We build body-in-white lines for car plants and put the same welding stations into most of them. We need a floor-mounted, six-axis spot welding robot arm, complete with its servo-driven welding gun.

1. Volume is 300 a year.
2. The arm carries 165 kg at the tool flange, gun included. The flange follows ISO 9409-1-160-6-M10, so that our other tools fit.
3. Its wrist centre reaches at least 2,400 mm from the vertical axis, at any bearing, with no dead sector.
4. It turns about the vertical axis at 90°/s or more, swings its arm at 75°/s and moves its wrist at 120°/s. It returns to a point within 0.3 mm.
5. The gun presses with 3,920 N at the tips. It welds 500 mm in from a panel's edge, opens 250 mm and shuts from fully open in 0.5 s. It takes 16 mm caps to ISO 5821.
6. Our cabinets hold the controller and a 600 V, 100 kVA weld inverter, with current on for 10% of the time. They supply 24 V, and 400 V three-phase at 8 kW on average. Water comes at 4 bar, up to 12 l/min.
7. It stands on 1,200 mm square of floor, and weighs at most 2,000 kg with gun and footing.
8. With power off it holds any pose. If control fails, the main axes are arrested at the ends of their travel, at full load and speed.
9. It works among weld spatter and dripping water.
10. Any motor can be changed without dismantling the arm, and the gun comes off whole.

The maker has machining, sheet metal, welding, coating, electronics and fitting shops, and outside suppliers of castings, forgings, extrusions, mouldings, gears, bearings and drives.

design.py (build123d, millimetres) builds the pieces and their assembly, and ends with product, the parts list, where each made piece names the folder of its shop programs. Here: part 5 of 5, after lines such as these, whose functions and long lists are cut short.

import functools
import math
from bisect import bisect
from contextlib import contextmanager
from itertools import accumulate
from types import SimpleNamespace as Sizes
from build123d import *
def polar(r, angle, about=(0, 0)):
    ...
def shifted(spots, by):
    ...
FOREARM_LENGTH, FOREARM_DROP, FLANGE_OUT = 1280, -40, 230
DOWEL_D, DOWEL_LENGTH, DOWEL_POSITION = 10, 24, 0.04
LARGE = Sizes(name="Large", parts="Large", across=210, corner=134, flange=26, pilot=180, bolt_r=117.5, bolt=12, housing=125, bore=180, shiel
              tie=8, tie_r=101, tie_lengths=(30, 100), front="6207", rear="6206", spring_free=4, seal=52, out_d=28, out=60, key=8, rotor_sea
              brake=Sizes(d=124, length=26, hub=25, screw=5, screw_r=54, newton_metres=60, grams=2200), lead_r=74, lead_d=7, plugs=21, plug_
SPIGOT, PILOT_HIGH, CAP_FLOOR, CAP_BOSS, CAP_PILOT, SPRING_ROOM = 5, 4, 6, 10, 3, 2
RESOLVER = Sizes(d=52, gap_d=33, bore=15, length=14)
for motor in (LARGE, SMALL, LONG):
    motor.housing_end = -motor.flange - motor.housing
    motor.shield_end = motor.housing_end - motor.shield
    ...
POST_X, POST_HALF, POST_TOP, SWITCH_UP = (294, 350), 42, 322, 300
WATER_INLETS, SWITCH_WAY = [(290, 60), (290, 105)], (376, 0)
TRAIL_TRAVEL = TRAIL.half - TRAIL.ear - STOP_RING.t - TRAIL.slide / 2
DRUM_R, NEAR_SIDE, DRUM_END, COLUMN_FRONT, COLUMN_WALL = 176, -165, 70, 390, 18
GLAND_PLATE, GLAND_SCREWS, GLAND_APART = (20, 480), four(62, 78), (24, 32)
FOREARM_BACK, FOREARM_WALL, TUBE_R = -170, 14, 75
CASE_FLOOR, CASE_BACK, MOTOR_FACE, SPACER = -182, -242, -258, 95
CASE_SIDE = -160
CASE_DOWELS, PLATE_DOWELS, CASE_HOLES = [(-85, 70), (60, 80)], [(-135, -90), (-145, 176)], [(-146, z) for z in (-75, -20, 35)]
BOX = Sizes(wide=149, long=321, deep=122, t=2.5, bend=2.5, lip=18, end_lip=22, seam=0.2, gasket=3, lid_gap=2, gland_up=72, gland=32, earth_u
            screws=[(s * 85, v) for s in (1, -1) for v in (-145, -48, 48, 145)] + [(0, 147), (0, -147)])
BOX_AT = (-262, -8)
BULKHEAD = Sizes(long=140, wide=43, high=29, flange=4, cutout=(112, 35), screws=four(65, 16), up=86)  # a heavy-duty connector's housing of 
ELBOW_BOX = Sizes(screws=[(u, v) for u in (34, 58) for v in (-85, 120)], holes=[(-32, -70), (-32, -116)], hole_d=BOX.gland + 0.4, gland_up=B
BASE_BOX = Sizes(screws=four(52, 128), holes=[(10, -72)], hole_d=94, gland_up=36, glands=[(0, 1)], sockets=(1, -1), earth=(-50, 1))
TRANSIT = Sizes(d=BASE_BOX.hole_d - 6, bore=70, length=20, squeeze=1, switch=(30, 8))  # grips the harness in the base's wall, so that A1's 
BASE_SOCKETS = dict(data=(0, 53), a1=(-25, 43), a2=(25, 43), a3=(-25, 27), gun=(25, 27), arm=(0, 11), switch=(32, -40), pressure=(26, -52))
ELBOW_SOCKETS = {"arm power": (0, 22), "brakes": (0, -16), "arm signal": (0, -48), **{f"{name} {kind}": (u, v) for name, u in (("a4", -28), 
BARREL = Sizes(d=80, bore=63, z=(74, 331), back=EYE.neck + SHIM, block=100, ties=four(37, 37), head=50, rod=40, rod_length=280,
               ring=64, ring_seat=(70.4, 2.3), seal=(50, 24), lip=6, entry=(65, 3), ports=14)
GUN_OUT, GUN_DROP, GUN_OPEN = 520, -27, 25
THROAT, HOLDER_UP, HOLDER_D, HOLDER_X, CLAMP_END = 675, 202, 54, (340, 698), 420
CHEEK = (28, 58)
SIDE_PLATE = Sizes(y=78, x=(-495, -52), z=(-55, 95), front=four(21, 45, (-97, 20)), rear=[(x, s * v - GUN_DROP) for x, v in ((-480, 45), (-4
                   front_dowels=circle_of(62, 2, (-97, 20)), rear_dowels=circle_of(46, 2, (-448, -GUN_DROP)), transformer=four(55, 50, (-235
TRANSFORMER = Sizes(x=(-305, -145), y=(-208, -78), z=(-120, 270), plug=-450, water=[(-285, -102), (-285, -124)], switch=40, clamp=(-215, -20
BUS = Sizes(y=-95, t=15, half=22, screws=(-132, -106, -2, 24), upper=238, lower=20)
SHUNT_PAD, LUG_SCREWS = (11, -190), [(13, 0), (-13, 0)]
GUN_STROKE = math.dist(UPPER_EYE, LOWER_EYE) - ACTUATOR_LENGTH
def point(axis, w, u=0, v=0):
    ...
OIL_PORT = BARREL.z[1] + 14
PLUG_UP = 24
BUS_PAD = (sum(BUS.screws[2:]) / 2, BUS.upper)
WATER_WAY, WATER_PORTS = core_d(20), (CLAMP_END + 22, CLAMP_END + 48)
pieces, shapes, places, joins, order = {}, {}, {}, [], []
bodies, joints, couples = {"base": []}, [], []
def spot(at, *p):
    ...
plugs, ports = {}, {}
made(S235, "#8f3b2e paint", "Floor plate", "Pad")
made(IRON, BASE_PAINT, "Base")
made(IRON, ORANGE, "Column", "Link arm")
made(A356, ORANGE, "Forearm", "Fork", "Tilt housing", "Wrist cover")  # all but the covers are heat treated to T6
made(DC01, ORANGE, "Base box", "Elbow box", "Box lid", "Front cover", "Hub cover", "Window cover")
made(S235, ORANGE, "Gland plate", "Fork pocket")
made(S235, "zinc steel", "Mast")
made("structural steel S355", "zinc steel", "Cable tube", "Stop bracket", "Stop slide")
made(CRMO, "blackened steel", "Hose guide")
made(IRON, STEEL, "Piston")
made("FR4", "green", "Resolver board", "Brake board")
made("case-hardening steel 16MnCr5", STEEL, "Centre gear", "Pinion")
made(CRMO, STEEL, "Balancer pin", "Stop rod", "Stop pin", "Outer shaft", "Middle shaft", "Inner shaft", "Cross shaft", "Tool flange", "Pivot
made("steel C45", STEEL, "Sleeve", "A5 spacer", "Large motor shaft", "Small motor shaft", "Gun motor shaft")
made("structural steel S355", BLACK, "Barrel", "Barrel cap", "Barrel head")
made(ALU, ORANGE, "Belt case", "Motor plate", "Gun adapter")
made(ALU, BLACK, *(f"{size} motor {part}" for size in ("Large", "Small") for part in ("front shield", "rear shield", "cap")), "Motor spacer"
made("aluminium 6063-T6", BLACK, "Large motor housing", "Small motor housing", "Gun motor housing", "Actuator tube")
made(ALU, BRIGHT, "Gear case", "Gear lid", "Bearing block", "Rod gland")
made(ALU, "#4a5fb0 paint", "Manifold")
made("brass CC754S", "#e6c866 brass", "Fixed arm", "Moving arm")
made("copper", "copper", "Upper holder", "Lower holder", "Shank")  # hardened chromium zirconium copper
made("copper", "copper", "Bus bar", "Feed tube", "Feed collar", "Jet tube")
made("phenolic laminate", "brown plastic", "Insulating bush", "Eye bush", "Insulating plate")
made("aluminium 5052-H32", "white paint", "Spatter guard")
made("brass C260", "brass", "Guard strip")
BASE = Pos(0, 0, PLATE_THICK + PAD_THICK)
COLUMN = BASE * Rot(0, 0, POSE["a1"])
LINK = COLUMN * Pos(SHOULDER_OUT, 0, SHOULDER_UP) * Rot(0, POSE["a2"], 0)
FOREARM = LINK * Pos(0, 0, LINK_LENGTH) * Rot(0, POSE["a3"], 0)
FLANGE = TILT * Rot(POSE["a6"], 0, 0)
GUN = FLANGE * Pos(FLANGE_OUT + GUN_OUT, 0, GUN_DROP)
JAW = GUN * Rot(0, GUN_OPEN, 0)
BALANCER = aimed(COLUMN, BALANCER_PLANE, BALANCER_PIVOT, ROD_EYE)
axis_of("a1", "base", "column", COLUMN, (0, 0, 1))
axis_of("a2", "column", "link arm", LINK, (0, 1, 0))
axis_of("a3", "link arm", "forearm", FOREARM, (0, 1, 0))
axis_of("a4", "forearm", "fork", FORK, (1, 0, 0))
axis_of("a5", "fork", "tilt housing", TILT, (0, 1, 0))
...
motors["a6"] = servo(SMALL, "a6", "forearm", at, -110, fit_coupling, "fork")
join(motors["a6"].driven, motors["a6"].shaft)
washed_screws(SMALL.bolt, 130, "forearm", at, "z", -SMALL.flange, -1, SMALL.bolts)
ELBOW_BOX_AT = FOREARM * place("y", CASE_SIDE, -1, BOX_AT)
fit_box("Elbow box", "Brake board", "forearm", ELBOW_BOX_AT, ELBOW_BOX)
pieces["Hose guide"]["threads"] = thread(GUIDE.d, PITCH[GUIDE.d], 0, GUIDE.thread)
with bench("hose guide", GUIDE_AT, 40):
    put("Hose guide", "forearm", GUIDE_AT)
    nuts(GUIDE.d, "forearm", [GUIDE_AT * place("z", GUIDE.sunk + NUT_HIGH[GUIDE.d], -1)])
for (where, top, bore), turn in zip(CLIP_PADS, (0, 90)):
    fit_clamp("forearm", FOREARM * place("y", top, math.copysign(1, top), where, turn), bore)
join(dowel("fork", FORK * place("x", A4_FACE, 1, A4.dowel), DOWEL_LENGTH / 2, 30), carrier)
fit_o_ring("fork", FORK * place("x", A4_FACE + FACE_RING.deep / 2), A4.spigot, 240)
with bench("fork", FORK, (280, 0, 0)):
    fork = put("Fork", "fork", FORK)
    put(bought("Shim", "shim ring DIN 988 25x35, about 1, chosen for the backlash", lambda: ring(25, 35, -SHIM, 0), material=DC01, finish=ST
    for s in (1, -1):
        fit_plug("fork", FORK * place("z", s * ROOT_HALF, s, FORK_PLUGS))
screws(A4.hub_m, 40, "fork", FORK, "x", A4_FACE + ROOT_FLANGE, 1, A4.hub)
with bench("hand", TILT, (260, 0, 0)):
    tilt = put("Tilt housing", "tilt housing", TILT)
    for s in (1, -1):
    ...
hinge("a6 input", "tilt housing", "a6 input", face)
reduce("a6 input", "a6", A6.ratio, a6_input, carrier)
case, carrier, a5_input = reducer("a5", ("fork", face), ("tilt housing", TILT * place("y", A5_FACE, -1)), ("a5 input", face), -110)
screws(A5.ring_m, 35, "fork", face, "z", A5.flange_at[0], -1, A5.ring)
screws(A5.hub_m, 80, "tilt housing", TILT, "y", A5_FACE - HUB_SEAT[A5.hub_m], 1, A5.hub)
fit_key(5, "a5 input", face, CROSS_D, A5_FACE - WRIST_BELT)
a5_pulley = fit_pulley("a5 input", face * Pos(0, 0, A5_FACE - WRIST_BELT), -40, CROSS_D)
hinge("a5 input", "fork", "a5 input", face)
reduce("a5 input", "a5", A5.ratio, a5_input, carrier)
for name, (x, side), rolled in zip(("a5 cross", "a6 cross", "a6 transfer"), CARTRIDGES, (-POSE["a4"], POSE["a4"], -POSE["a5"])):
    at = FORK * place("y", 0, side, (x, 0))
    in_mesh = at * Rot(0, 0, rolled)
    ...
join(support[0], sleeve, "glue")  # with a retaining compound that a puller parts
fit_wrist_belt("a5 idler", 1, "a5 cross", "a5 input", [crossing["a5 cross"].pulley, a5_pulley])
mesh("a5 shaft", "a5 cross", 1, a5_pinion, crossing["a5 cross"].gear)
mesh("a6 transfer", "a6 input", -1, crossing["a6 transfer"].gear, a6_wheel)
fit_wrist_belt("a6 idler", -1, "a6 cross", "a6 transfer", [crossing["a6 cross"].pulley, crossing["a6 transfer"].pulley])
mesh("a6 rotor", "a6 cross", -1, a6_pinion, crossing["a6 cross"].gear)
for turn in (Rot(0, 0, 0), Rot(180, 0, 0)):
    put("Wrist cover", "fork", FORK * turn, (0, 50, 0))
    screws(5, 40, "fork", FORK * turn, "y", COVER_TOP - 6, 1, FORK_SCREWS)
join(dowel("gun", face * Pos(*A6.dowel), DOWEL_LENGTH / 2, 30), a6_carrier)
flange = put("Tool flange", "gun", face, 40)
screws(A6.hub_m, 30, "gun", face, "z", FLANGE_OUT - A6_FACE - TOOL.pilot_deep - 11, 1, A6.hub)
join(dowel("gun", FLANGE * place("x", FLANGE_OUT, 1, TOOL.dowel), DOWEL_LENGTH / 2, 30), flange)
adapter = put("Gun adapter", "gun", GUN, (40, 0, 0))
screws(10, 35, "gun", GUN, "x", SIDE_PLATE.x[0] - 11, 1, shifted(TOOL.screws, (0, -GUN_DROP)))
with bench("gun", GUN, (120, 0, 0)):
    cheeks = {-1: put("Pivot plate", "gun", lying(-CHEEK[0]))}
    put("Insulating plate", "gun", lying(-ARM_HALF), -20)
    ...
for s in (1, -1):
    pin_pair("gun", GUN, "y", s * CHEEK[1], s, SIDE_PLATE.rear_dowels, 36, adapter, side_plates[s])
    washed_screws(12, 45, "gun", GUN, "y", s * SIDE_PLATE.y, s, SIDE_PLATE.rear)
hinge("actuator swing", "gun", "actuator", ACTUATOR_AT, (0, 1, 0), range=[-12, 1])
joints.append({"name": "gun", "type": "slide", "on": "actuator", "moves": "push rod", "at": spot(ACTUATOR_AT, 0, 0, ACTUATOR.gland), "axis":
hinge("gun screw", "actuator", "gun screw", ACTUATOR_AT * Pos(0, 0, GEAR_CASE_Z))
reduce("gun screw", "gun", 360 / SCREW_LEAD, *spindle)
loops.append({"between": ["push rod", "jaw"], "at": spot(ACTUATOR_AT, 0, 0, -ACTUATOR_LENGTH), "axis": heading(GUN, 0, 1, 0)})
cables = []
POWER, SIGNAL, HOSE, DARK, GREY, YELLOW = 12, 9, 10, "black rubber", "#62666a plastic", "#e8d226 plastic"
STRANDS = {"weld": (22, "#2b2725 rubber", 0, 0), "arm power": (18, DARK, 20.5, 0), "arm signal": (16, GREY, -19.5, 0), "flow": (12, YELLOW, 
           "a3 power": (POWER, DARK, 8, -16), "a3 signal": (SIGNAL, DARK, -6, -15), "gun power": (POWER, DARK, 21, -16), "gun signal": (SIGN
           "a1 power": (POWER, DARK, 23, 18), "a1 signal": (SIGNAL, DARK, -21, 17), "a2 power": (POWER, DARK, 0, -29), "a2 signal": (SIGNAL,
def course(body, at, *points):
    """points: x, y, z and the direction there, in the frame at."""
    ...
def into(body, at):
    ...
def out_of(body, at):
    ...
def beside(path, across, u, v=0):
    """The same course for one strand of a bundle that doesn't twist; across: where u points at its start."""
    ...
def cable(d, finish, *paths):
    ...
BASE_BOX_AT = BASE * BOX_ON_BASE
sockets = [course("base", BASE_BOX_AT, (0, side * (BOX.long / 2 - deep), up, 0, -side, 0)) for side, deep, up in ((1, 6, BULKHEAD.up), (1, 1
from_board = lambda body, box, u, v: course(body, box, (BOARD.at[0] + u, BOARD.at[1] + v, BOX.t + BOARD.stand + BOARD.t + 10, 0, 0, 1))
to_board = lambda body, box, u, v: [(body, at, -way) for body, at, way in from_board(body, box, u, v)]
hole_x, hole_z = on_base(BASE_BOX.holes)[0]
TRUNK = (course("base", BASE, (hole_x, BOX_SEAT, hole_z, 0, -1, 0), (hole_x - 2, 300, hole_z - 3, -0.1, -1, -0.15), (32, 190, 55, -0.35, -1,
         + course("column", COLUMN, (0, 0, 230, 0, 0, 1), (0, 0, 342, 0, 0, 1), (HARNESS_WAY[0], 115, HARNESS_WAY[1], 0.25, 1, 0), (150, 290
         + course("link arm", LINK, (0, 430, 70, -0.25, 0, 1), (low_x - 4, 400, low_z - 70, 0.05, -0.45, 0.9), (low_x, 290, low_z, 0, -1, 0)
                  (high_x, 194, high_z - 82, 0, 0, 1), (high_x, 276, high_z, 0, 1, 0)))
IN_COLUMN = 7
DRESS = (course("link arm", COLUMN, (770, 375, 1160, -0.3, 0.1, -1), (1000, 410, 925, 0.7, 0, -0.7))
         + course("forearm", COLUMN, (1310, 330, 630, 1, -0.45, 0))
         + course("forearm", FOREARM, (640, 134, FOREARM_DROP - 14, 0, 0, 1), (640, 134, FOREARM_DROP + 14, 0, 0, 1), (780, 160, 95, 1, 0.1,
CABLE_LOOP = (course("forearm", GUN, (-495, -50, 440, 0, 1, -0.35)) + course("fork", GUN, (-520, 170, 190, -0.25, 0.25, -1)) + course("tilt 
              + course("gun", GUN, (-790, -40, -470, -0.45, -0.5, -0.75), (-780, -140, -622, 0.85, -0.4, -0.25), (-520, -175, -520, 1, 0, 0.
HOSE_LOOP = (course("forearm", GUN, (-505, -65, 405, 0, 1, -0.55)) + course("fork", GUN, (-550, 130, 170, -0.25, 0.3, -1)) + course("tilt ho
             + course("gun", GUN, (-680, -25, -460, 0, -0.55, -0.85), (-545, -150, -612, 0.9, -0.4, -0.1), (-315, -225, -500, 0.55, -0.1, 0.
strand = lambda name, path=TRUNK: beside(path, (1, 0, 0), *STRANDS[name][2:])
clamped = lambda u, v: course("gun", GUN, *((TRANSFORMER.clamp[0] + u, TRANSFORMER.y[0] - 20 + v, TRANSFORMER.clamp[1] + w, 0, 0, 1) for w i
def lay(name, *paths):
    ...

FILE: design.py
def feed(name):
    """From the socket X30, or from its place on the resolver board."""
    if name.endswith("power"):
        return sockets[0]
    u, v = BASE_SOCKETS[name.split()[0]]
    return from_board("base", BASE_BOX_AT, u, v) + course("base", BASE_BOX_AT, (u / 2 - 8, v / 2 - 12, 88, 0.15, -1, 0))


for k, (kind, s) in enumerate((("power", 1), ("signal", -1))):
    x, z = GLAND_PLATE[0], GLAND_PLATE[1] + s * GLAND_APART[1]
    through_wall = lambda u: course("column", COLUMN, (u, NEAR_SIDE + 18, z, 0, -1, 0), (u, NEAR_SIDE - 32, z, 0, -1, 0))
    lay(f"a1 {kind}", feed(f"a1 {kind}"), strand(f"a1 {kind}")[:IN_COLUMN], through_wall(x - GLAND_APART[0]),
        course("column", COLUMN, (-110, -250, z, -1, 0, 0), (-400, -130, 520 + s * 20, -0.6, 0.8, 0.1)), into("column", plugs["a1"][k]))
    lay(f"a2 {kind}", feed(f"a2 {kind}"), strand(f"a2 {kind}")[:IN_COLUMN], through_wall(x + GLAND_APART[0]),
        course("column", COLUMN, (70, -275, z - 40, 0.5, -0.4, -0.75), (190, -295, 415 + s * 15, 1, 0, 0), (320 - s * LARGE.plugs, -299, 540, 0, 0, 1)), into("column", plugs["a2"][k]))
    lay(f"a3 {kind}", feed(f"a3 {kind}"), strand(f"a3 {kind}"), course("link arm", LINK, (s * LARGE.plugs, 380, 870, 0, 0.4, 1)), into("link arm", plugs["a3"][k]))
    lay(f"gun {kind}", feed(f"gun {kind}"), strand(f"gun {kind}", TRUNK + DRESS), beside(CABLE_LOOP, (1, 0, 0), -16, s * 6),
        course("gun", GUN, (-310, -192, -435 + s * 6, 1, -0.4, 0.6)), clamped(-7, s * 7), beside(course("gun", GUN, (-270, -228, 200, -0.3, 0, 1), (-375, -95, 366, -0.25, 1, 0), (-470, 150, 280, 0, 0.5, -1)), (1, 0, 0), s * 7),
        course("actuator", GUN, (-400 - s * 14, 278, 120, 0.7, 0.4, -0.6)), into("actuator", plugs["gun"][k]))
    d = STRANDS[f"gun {kind}"][0]
    for (u, _), name, v in zip(ELBOW_BOX.glands, ("a4", "a5"), (-100, 10)):
        x, y = BOX_AT[0] + u, CASE_SIDE - BOX.gland_up + s * 5.5
        cable(d, DARK, from_board("forearm", ELBOW_BOX_AT, *ELBOW_SOCKETS[f"{name} {kind}"]), course("forearm", FOREARM, (x, y, 135, 0, 0, 1), (x, y, 182, 0, 0, 1), (x + 10, y + 75, 245 - s * 8, 0.2, 1, 0)),
              course("forearm", FOREARM, (-290, v - s * 14 - 10, 225, -0.4, 0.7, -0.5)), into("forearm", plugs[name][k]))
    x, z = shifted(ELBOW_BOX.holes, BOX_AT)[0]
    cable(d, DARK, from_board("forearm", ELBOW_BOX_AT, *ELBOW_SOCKETS[f"a6 {kind}"]), course("forearm", FOREARM, (x + s * 5.5, -232, z + 40, 0, 0, -1), (x + s * 5.5, CASE_SIDE - 15, z, 0, 1, 0), (x + s * 5.5, CASE_SIDE + 30, z, 0, 1, 0), (-370, -85 + s * 10, -160, -0.6, 0.2, -0.8), (-430, s * 14, -255, -1, 0.1, 0)),
          into("forearm", plugs["a6"][k]))

ARM_LOOP = (course("link arm", LINK, (-20, 375, 600, -0.25, 0, -1), (-200, 300, 340, -0.8, -0.6, 0), (-270, 160, 480, 0, -0.5, 0.9), (-205, 90, 680, 0.45, -0.2, 0.85))
            + course("forearm", LINK, (-125, 30, 850, -0.1, -0.5, 0.85)))
cable(40, DARK, ARM_LOOP)  # its conduit, drawn without the ribs
lay("arm power", feed("arm power"), strand("arm power"), ARM_LOOP,
    course("forearm", ELBOW_BOX_AT, (*ELBOW_BOX.holes[1], -32, 0, 0, 1), (*ELBOW_BOX.holes[1], 20, 0, 0, 1), (5, -30, 98, 0, 1, 0)), to_board("forearm", ELBOW_BOX_AT, *ELBOW_SOCKETS["arm power"]))
lay("arm signal", feed("arm signal"), strand("arm signal"),
    course("link arm", LINK, (15, 365, 640, -0.1, 0, -1), (65, 345, 460, 1, -0.2, 0), (165, 265, 575, 0.45, -0.8, 0.4), (165, 60, 700, -0.1, -0.6, 0.8)),
    course("forearm", FOREARM, (150, -90, -230, 0.2, -0.4, 0.9), (185, -146, -40, 0, -0.1, 1), (110, -146, 40, -1, 0, 0.1), (-60, -180, 100, -1, -0.3, 0.6), (-160, -225, 232, -1, -0.1, 0.3), (-220, -232, 180, 0, 0, -1), (-220, -232, 140, 0, 0, -1)),
    to_board("forearm", ELBOW_BOX_AT, *ELBOW_SOCKETS["arm signal"]))
lay("weld", sockets[2], strand("weld", TRUNK + DRESS), CABLE_LOOP, course("gun", GUN, (-320, -143, TRANSFORMER.plug, 1, 0, 0)))
cable(5, DARK, course("gun", FLOW_SWITCH, (0, -11, 26, 0, -1, 0)), course("gun", GUN, (-285, -165, TRANSFORMER.z[1], 0, 0, -1)))
lay("pressure", feed("pressure"), strand("pressure")[:IN_COLUMN + 1], course("column", COLUMN, (-90, 230, 480, -0.8, 0.5, 0.4), (-280, 390, 700, 0, 0, 1)), course("barrel", BALANCER, (-30, 62, 200, -0.3, 0, 1)),
    into("barrel", BALANCER * Pos(-BARREL.block / 2 - 38, BARREL.ports, OIL_PORT - 8) * Rot(180, 0, 0)))
cable(8, DARK, sockets[1], course("base", BASE_BOX_AT, (-10, 118, 46, -0.4, -1, 0)), to_board("base", BASE_BOX_AT, *BASE_SOCKETS["data"]))

cable(5, DARK, course("base", BASE, (POST_X[0] + 64, 0, SWITCH_UP, 1, 0, 0), (SWITCH_WAY[0], 0, 270, 0, 0, -1), (*SWITCH_WAY, 5, 0, 0, -1), (350, 0, -13, -1, 0, 0), (270, 20, -12, -1, 0.4, 0), (130, 200, 80, -0.4, 1, 0.5),
                      *((hole_x + TRANSIT.switch[0], y, hole_z + TRANSIT.switch[1], 0, 1, 0) for y in (315, 345))), to_board("base", BASE_BOX_AT, *BASE_SOCKETS["switch"]))

for k, (name, s) in enumerate((("flow", 1), ("return", -1))):
    y, z = WATER_INLETS[k]
    manifold = ports["manifold"][k::2]
    lay(name, course("base", BASE, (-116, y, z, 1, 0, 0), (-40, 230, 70, 0.7, -0.8, -0.2)), strand(name, TRUNK + DRESS)[3:], beside(HOSE_LOOP, (1, 0, 0), s * 6.5), clamped(7, s * 7),
        course("gun", GUN, (-320, -236 + s * 7, -10, -0.65, 0.2, 0.75)), into("gun", manifold[3]))
    cable(HOSE, YELLOW, out_of("gun", manifold[0]), beside(course("gun", GUN, (-590, -108, 372, 0, 0.15, 1), (-440, -80, 432, 1, 0.15, 0), (-300, -70, 375, 1, 0.05, -0.4), (0, -50, 290, 1, 0, -0.25), (300, -56, 215, 1, -0.1, -0.1)), (0, 1, 0), s * 6),
          course("gun", GUN, (WATER_PORTS[k] - 45, -97 - 14 * k, HOLDER_UP, 1, 0, 0)), into("gun", ports["gun"][k]))
    cable(HOSE, DARK, out_of("gun", manifold[2]),
          beside(course("gun", GUN, (-450, -118, 100, 0.35, 0, -1), (-345, -85, -100, 0.5, 0.35, -0.8), (-200, -68, -235, 1, 0, 0))
                 + course("jaw", JAW, (20, -60, -125, 1, 0, 0), (160, -50, -195, 1, 0, -0.25), (300, -56, -206, 1, -0.1, 0)), (0, 1, 0), s * 6),
          course("jaw", JAW, (WATER_PORTS[k] - 45, -97 - 14 * k, -HOLDER_UP, 1, 0, 0)), into("jaw", ports["jaw"][k]))
    cable(HOSE, DARK, out_of("gun", manifold[1]), course("gun", manifold[1], (55, 0, 45, 1, 0, -0.1)), into("gun", ports["transformer"][k]))

for on, box, which, start in (("base", BASE_BOX_AT, BASE_BOX, course("base", BASE_BOX_AT, (-20, BOX.long / 2 - 6, BULKHEAD.up, 0, -1, 0))),
                              ("forearm", ELBOW_BOX_AT, ELBOW_BOX, from_board("forearm", ELBOW_BOX_AT, *ELBOW_SOCKETS["arm power"]))):
    x, side = which.earth
    cable(4, "#8fb52c plastic", start, course(on, box, (x, side * (BOX.long / 2 - BOX.t - 6), BOX.earth_up + 7, 0, side * 0.3, -1)))

for motor in motors.values():  # from stator, brake and resolver to the plugs
    m, inside = motor.size, functools.partial(course, motor.body, motor.at)
    to_plug = lambda s: (m.across / 2 - 10, s * m.plugs, m.end + PLUG_UP, 1, 0, 0)
    cable(m.lead_d, DARK, inside((*m.lead_way, m.housing_end + SPIGOT + 1, 0, 0, -1), (*m.lead_way, m.shield_end - 14, 0, 0, -1), to_plug(1)))
    cable(3, DARK, inside((m.brake.screw_r - 5, 0, m.shield_end - 16, 1, 0.3, -0.3), to_plug(1)))
    cable(3, GREY, inside((*polar(RESOLVER.d / 2 - 4, -20), m.end + RESOLVER.length - 6, 0.8, -0.2, 0.6), to_plug(-1)))

for u in (-18, -6, 6, 18):  # the shunt's stack of foil, drawn as four strands
    cable(12, "copper", course("gun", GUN, (BUS_PAD[0] + u, BUS.y + 8, BUS.lower - BUS.half, 0, 0, -1), (BUS_PAD[0] + u + 4, -140, -48, 0.1, -1, 0), (u + 22, -205, -105, 0, 0, -1)),
          course("jaw", JAW, (SHUNT_PAD[0] + u + 25, -160, -258, -0.5, 0.8, -0.3), (SHUNT_PAD[0] + u, BUS.y - 8, SHUNT_PAD[1] - BUS.half, 0, 0, 1)))

if __name__ == "__main__":
    solids = {name: shapes[name]() for name in places}
    copies = lambda name: [at * solids[name] for at in places[name]]
    assembly = Compound(children=[
        *copies("Floor plate"),  # Floor plate
        *copies("Bolt M20x40"),  # Bolt M20x40
        *copies("Pad"),  # Pad
        *copies("Base"),  # Base
        *copies("A1 reducer case"),  # A1 reducer case
        *copies("A1 reducer carrier"),  # A1 reducer carrier
        *copies("A1 reducer input"),  # A1 reducer input
        *copies("A1 O ring"),  # A1 O ring
        *copies("Oil plug"),  # Oil plug
        *copies("Screw M12x55"),  # Screw M12x55
        *copies("Stop bracket"),  # Stop bracket
        *copies("Screw M16x35"),  # Screw M16x35
        *copies("Stop slide"),  # Stop slide
        *copies("Stop ring"),  # Stop ring
        *copies("Stop rod"),  # Stop rod
        *copies("Pin washer"),  # Pin washer
        *copies("Screw M12x20"),  # Screw M12x20
        *copies("Centre gear"),  # Centre gear
        *copies("Screw M6x35"),  # Screw M6x35
        *copies("Dowel"),  # Dowel
        *copies("Diamond pin"),  # Diamond pin
        *copies("Column"),  # Column
        *copies("Screw M16x160"),  # Screw M16x160
        *copies("Cable tube"),  # Cable tube
        *copies("Seal 85x130"),  # Seal 85x130
        *copies("Bolt M20x90"),  # Bolt M20x90
        *copies("Large motor shaft"),  # Large motor shaft
        *copies("Large motor rotor"),  # Large motor rotor
        *copies("Bearing 6207 inner"),  # Bearing 6207 inner
        *copies("Bearing 6207 outer"),  # Bearing 6207 outer
        *copies("Bearing 6206 inner"),  # Bearing 6206 inner
        *copies("Bearing 6206 outer"),  # Bearing 6206 outer
        *copies("Large motor front shield"),  # Large motor front shield
        *copies("Circlip 72"),  # Circlip 72
        *copies("Seal 35x52"),  # Seal 35x52
        *copies("O ring 180"),  # O ring 180
        *copies("Large motor housing"),  # Large motor housing
        *copies("Large motor stator"),  # Large motor stator
        *copies("Screw M8x30"),  # Screw M8x30
        *copies("Large motor wave spring"),  # Large motor wave spring
        *copies("Large motor rear shield"),  # Large motor rear shield
        *copies("Key 5"),  # Key 5
        *copies("Large motor brake"),  # Large motor brake
        *copies("Large motor brake armature"),  # Large motor brake armature
        *copies("Screw M5x16"),  # Screw M5x16
        *copies("Resolver stator"),  # Resolver stator
        *copies("Resolver rotor"),  # Resolver rotor
        *copies("Large motor cap"),  # Large motor cap
        *copies("Screw M8x100"),  # Screw M8x100
        *copies("Power plug large"),  # Power plug large
        *copies("Signal plug straight"),  # Signal plug straight
        *copies("Key 8"),  # Key 8
        *copies("Pinion"),  # Pinion
        *copies("Screw M12x45"),  # Screw M12x45
        *copies("Grease nipple"),  # Grease nipple
        *copies("Dog"),  # Dog
        *copies("Nut M12"),  # Nut M12
        *copies("Home switch"),  # Home switch
        *copies("Switch nut"),  # Switch nut
        *copies("Water coupling"),  # Water coupling
        *copies("Cable transit"),  # Cable transit
        *copies("Base box"),  # Base box
        *copies("Rivet nut"),  # Rivet nut
        *copies("Screw M6x16"),  # Screw M6x16
        *copies("Nut M6"),  # Nut M6
        *copies("Earth lug"),  # Earth lug
        *copies("Screw M6x12"),  # Screw M6x12
        *copies("Data socket"),  # Data socket
        *copies("Gland nut"),  # Gland nut
        *copies("Motor socket"),  # Motor socket
        *copies("Screw M4x8"),  # Screw M4x8
        *copies("Weld socket"),  # Weld socket
        *copies("Board spacer"),  # Board spacer
        *copies("Resolver board"),  # Resolver board
        *copies("Screw M3x6"),  # Screw M3x6
        *copies("Lid gasket"),  # Lid gasket
        *copies("Box lid"),  # Box lid
        *copies("Gland plate"),  # Gland plate
        *copies("Small gland"),  # Small gland
        *copies("Front cover"),  # Front cover
        *copies("Fork pocket"),  # Fork pocket
        *copies("Screw M10x20"),  # Screw M10x20
        *copies("Buffer 30"),  # Buffer 30
        *copies("A2 reducer case"),  # A2 reducer case
        *copies("A2 reducer carrier"),  # A2 reducer carrier
        *copies("A2 reducer input"),  # A2 reducer input
        *copies("A2 O ring"),  # A2 O ring
        *copies("Screw M12x50"),  # Screw M12x50
        *copies("Link arm"),  # Link arm
        *copies("Buffer 80"),  # Buffer 80
        *copies("Screw M16x70"),  # Screw M16x70
        *copies("Stop pin"),  # Stop pin
        *copies("Hub cover"),  # Hub cover
        *copies("Window cover"),  # Window cover
        *copies("Screw M5x10"),  # Screw M5x10
        *copies("Grommet 78"),  # Grommet 78
        *copies("Balancer pin"),  # Balancer pin
        *copies("Barrel head"),  # Barrel head
        *copies("Rod seal"),  # Rod seal
        *copies("Barrel ring"),  # Barrel ring
        *copies("Barrel"),  # Barrel
        *copies("Piston rod"),  # Piston rod
        *copies("Piston"),  # Piston
        *copies("Bonded seal"),  # Bonded seal
        *copies("Screw M16x40"),  # Screw M16x40
        *copies("Piston seal"),  # Piston seal
        *copies("Guide band"),  # Guide band
        *copies("Barrel cap"),  # Barrel cap
        *copies("Tie rod M12"),  # Tie rod M12
        *copies("Eye shim"),  # Eye shim
        *copies("Large rod end"),  # Large rod end
        *copies("Accumulator"),  # Accumulator
        *copies("Filling valve"),  # Filling valve
        *copies("Pressure switch"),  # Pressure switch
        *copies("Forearm"),  # Forearm
        *copies("A3 reducer case"),  # A3 reducer case
        *copies("A3 reducer carrier"),  # A3 reducer carrier
        *copies("A3 reducer input"),  # A3 reducer input
        *copies("A3 O ring"),  # A3 O ring
        *copies("Screw M12x120"),  # Screw M12x120
        *copies("Screw M12x75"),  # Screw M12x75
        *copies("A4 reducer case"),  # A4 reducer case
        *copies("A4 reducer carrier"),  # A4 reducer carrier
        *copies("A4 reducer input"),  # A4 reducer input
        *copies("A4 O ring"),  # A4 O ring
        *copies("Outer shaft"),  # Outer shaft
        *copies("Bearing 6811 inner"),  # Bearing 6811 inner
        *copies("Bearing 6811 outer"),  # Bearing 6811 outer
        *copies("Belt case"),  # Belt case
        *copies("Screw M10x30"),  # Screw M10x30
        *copies("Pulley 32 bore 55"),  # Pulley 32 bore 55
        *copies("Set screw"),  # Set screw
        *copies("Middle shaft"),  # Middle shaft
        *copies("Bearing 6806 inner"),  # Bearing 6806 inner
        *copies("Bearing 6806 outer"),  # Bearing 6806 outer
        *copies("Bearing 6006 inner"),  # Bearing 6006 inner
        *copies("Bearing 6006 outer"),  # Bearing 6006 outer
        *copies("A5 spacer"),  # A5 spacer
        *copies("Circlip 55"),  # Circlip 55
        *copies("Seal 35x55"),  # Seal 35x55
        *copies("Bevel gear bore 30"),  # Bevel gear bore 30
        *copies("Pulley 32 bore 30"),  # Pulley 32 bore 30
        *copies("Inner shaft"),  # Inner shaft
        *copies("Bearing 6702 inner"),  # Bearing 6702 inner
        *copies("Bearing 6702 outer"),  # Bearing 6702 outer
        *copies("Seal 15x21"),  # Seal 15x21
        *copies("Bevel gear bore 15"),  # Bevel gear bore 15
        *copies("Bearing 6202 inner"),  # Bearing 6202 inner
        *copies("Bearing 6202 outer"),  # Bearing 6202 outer
        *copies("Belt 576"),  # Belt 576
        *copies("Motor plate"),  # Motor plate
        *copies("Screw M6x20"),  # Screw M6x20
        *copies("Small motor shaft"),  # Small motor shaft
        *copies("Small motor rotor"),  # Small motor rotor
        *copies("Bearing 6205 inner"),  # Bearing 6205 inner
        *copies("Bearing 6205 outer"),  # Bearing 6205 outer
        *copies("Bearing 6204 inner"),  # Bearing 6204 inner
        *copies("Bearing 6204 outer"),  # Bearing 6204 outer
        *copies("Small motor front shield"),  # Small motor front shield
        *copies("Circlip 52"),  # Circlip 52
        *copies("Seal 25x40"),  # Seal 25x40
        *copies("Small motor housing"),  # Small motor housing
        *copies("Small motor stator"),  # Small motor stator
        *copies("Screw M6x25"),  # Screw M6x25
        *copies("Small motor wave spring"),  # Small motor wave spring
        *copies("Small motor rear shield"),  # Small motor rear shield
        *copies("Small motor brake"),  # Small motor brake
        *copies("Small motor brake armature"),  # Small motor brake armature
        *copies("Screw M4x12"),  # Screw M4x12
        *copies("Small motor cap"),  # Small motor cap
        *copies("Screw M6x80"),  # Screw M6x80
        *copies("Power plug angled"),  # Power plug angled
        *copies("Signal plug angled"),  # Signal plug angled
        *copies("Key 6"),  # Key 6
        *copies("Pulley 32 bore 22"),  # Pulley 32 bore 22
        *copies("Washer M8"),  # Washer M8
        *copies("Screw M8x35"),  # Screw M8x35
        *copies("Motor spacer"),  # Motor spacer
        *copies("Power plug straight"),  # Power plug straight
        *copies("Coupling"),  # Coupling
        *copies("End spring"),  # End spring
        *copies("Screw M8x130"),  # Screw M8x130
        *copies("Elbow box"),  # Elbow box
        *copies("Cable gland"),  # Cable gland
        *copies("Brake board"),  # Brake board
        *copies("Hose guide"),  # Hose guide
        *copies("Nut M16"),  # Nut M16
        *copies("Cable clamp 24"),  # Cable clamp 24
        *copies("Cable clamp 68"),  # Cable clamp 68
        *copies("O ring 80"),  # O ring 80
        *copies("Fork"),  # Fork
        *copies("Shim"),  # Shim
        *copies("Screw M10x40"),  # Screw M10x40
        *copies("Tilt housing"),  # Tilt housing
        *copies("Seal 70x90"),  # Seal 70x90
        *copies("Bearing 6014 inner"),  # Bearing 6014 inner
        *copies("Bearing 6014 outer"),  # Bearing 6014 outer
        *copies("A6 reducer case"),  # A6 reducer case
        *copies("A6 reducer carrier"),  # A6 reducer carrier
        *copies("A6 reducer input"),  # A6 reducer input
        *copies("A6 O ring"),  # A6 O ring
        *copies("Bevel gear bore 17"),  # Bevel gear bore 17
        *copies("Screw M6x30"),  # Screw M6x30
        *copies("A5 reducer case"),  # A5 reducer case
        *copies("A5 reducer carrier"),  # A5 reducer carrier
        *copies("A5 reducer input"),  # A5 reducer input
        *copies("A5 O ring"),  # A5 O ring
        *copies("Screw M10x80"),  # Screw M10x80
        *copies("Pulley 30 bore 17"),  # Pulley 30 bore 17
        *copies("Sleeve"),  # Sleeve
        *copies("O ring 67"),  # O ring 67
        *copies("Seal 22x35"),  # Seal 22x35
        *copies("Cross shaft"),  # Cross shaft
        *copies("Bearing 6203 inner"),  # Bearing 6203 inner
        *copies("Bearing 6203 outer"),  # Bearing 6203 outer
        *copies("Belt 904"),  # Belt 904
        *copies("Idler hub"),  # Idler hub
        *copies("Idler wheel"),  # Idler wheel
        *copies("Screw M8x50"),  # Screw M8x50
        *copies("Belt 744"),  # Belt 744
        *copies("Wrist cover"),  # Wrist cover
        *copies("Screw M5x40"),  # Screw M5x40
        *copies("Tool flange"),  # Tool flange
        *copies("Gun adapter"),  # Gun adapter
        *copies("Screw M10x35"),  # Screw M10x35
        *copies("Pivot plate"),  # Pivot plate
        *copies("Insulating plate"),  # Insulating plate
        *copies("Fixed arm"),  # Fixed arm
        *copies("Insulating sleeve"),  # Insulating sleeve
        *copies("Moving arm"),  # Moving arm
        *copies("Insulating bush"),  # Insulating bush
        *copies("Screw M12x130"),  # Screw M12x130
        *copies("Pivot pin"),  # Pivot pin
        *copies("Upper holder"),  # Upper holder
        *copies("Feed tube"),  # Feed tube
        *copies("Feed collar"),  # Feed collar
        *copies("Jet tube"),  # Jet tube
        *copies("Screw plug"),  # Screw plug
        *copies("Shank"),  # Shank
        *copies("Electrode cap"),  # Electrode cap
        *copies("Hose fitting"),  # Hose fitting
        *copies("Lower holder"),  # Lower holder
        *copies("Bearing block"),  # Bearing block
        *copies("Ball screw"),  # Ball screw
        *copies("Ball nut"),  # Ball nut
        *copies("Bearing 7305 inner"),  # Bearing 7305 inner
        *copies("Bearing 7305 outer"),  # Bearing 7305 outer
        *copies("Lock nut"),  # Lock nut
        *copies("Gear case"),  # Gear case
        *copies("Pulley 44 bore 20"),  # Pulley 44 bore 20
        *copies("Gun motor shaft"),  # Gun motor shaft
        *copies("Gun motor rotor"),  # Gun motor rotor
        *copies("Gun motor housing"),  # Gun motor housing
        *copies("Gun motor stator"),  # Gun motor stator
        *copies("Pulley 22 bore 22"),  # Pulley 22 bore 22
        *copies("Belt 680"),  # Belt 680
        *copies("Gear lid"),  # Gear lid
        *copies("Rod end"),  # Rod end
        *copies("Jam nut"),  # Jam nut
        *copies("Push rod"),  # Push rod
        *copies("Actuator tube"),  # Actuator tube
        *copies("Rod gland"),  # Rod gland
        *copies("Bush 55"),  # Bush 55
        *copies("Tie rod M8"),  # Tie rod M8
        *copies("Nut M8"),  # Nut M8
        *copies("Eye bush"),  # Eye bush
        *copies("Eye pin"),  # Eye pin
        *copies("Side plate"),  # Side plate
        *copies("Washer M12"),  # Washer M12
        *copies("Transformer"),  # Transformer
        *copies("Cable clamp 36"),  # Cable clamp 36
        *copies("Bus bar"),  # Bus bar
        *copies("Shunt head"),  # Shunt head
        *copies("Shunt foot"),  # Shunt foot
        *copies("Spatter guard"),  # Spatter guard
        *copies("Guard strip"),  # Guard strip
        *copies("Mast"),  # Mast
        *copies("Screw M8x25"),  # Screw M8x25
        *copies("Manifold"),  # Manifold
        *copies("Screw M8x60"),  # Screw M8x60
        *copies("Flow switch"),  # Flow switch
    ])
    for name, entry in pieces.items():
        if (taps := [h for h in solids[name].holes if h.kind == "tap"]):
            entry["threads"] = entry.get("threads", []) + [{"male": False, "d": h.d, "pitch": h.pitch, "from": list(h.at), "to": list(h.at + h.along * h.depth)} for h in taps]

    drive = lambda name, rated, peak, speed, **more: {"joint": name, "by": motors[name].by, "rated": rated, "peak": peak, "speed": speed, "brake": True, **more}
    pin_holes = lambda *rows: {"features": [{"at": list(point(axis, level, *s)), "d": DOWEL_D, "size": "H7", "position": DOWEL_POSITION} for axis, level, spots in rows for s in spots]}
    inside = DOWEL_LENGTH / 4
    product = {
        "name": "Six-axis spot welding robot with servo scissor gun",
        "yearly": 300,
        "pieces": pieces,
        "bodies": bodies,
        "joins": joins,
        # a diamond pin takes up about 0.07 in the distance of two holes, so their places are held as well
        "tolerances": {"Forearm": pin_holes(("x", FOREARM_BACK + inside, CASE_DOWELS)),
                       "Belt case": pin_holes(("x", FOREARM_BACK - inside, CASE_DOWELS), ("x", CASE_BACK + inside, PLATE_DOWELS)),
                       "Motor plate": pin_holes(("x", CASE_BACK - inside, PLATE_DOWELS)),
                       "Pivot plate": pin_holes(("z", inside, SIDE_PLATE.front_dowels)),
                       "Side plate": pin_holes(("z", inside, SIDE_PLATE.front_dowels + SIDE_PLATE.rear_dowels)),
                       "Gun adapter": pin_holes(*(("y", s * (CHEEK[1] - inside), SIDE_PLATE.rear_dowels) for s in (1, -1)))},
        "joints": joints,
        "loops": loops,
        "couples": couples,
        "followers": [{"joint": "a1 stop", "between": [stop_slide, column], "pushed": True}],
        "stops": [*({"joint": "a1 stop", "at": s * TRAIL_TRAVEL, "between": [stop_slide, it]} for s, it in stop_rings.items()), {"joint": "gun", "at": round(GUN_STROKE, 2), "between": tips}],
        # rated: the motor's torque x the ratio x 0.85, or the reducer's rating if that is less; speed: 3,300 rpm over the ratio
        # the gun, 161 kg, is the payload. With it weight asks at most 4,950 N m of A2 (9,700 less the counterbalance), 4,050 of A3 and 1,040 of A4 and A5
        "drives": [drive("a1", 4900, 12000, 105), drive("a2", 6200, 15500, 85), drive("a3", 4900, 12000, 93), drive("a4", 1400, 3500, 140),
                   drive("a5", 1250, 3100, 140, **{"with": "a4"}), drive("a6", 700, 1750, 240, **{"with": "a5"}), drive("gun", 14000, 20000, 275)],
        "tools": [{"on": flange, "at": spot(FLANGE, FLANGE_OUT, 0, 0), "payload_kg": 165}],
        "cables": cables,
        "order": order,
        "stands": False,
        "mounted": ["Floor plate-1", *anchors],
        "show": [{"move": {"a1": -25, "a2": -22, "a3": 6, "a5": 30}, "seconds": 1.2},
                 {"move": {"a1": -40, "a2": -12, "a3": 2, "a4": -20, "a5": 45, "a6": 25}, "seconds": 0.9},
                 {"move": {"gun": round(GUN_STROKE, 2)}, "seconds": 0.6}, {"move": {"gun": 40}, "seconds": 0.4},
                 {"move": {"a1": -18, "a2": -16, "a3": -6, "a4": 10, "a5": 25, "a6": -35}, "seconds": 0.9},
                 {"move": {"gun": round(GUN_STROKE, 2)}, "seconds": 0.4}, {"move": {"gun": 0}, "seconds": 0.6},
                 {"move": {"a1": 0, "a2": 0, "a3": 0, "a4": 0, "a5": 0, "a6": 0}, "seconds": 1.2}],
        "spec": {"grams": 1750000, "volts": 400, "watts": 8000,
                 "work": [{"drive": "gun", "by": "motor", "out": "jaw", "travel": GUN_OPEN, "newtons": 3920 * THROAT, "rated": 14000}],
                 "loads": [{"joint": "jaw", "newton_metres": round(3.92 * THROAT)}, {"in": "Barrel-1", "bar": 190}],
                 "flows": [{"of": "water", "bar": 4, "in": a, "out": b, "bore": bore} for on in ("gun", "jaw")
                           for a, b, bore in ((spot(ports[on][0], 0, 0, -3), spot(ports[f"{on} cap"]), 4), (spot(ports[f"{on} cap"]), spot(ports[on][1], 0, 0, -3), 1))]},
    }
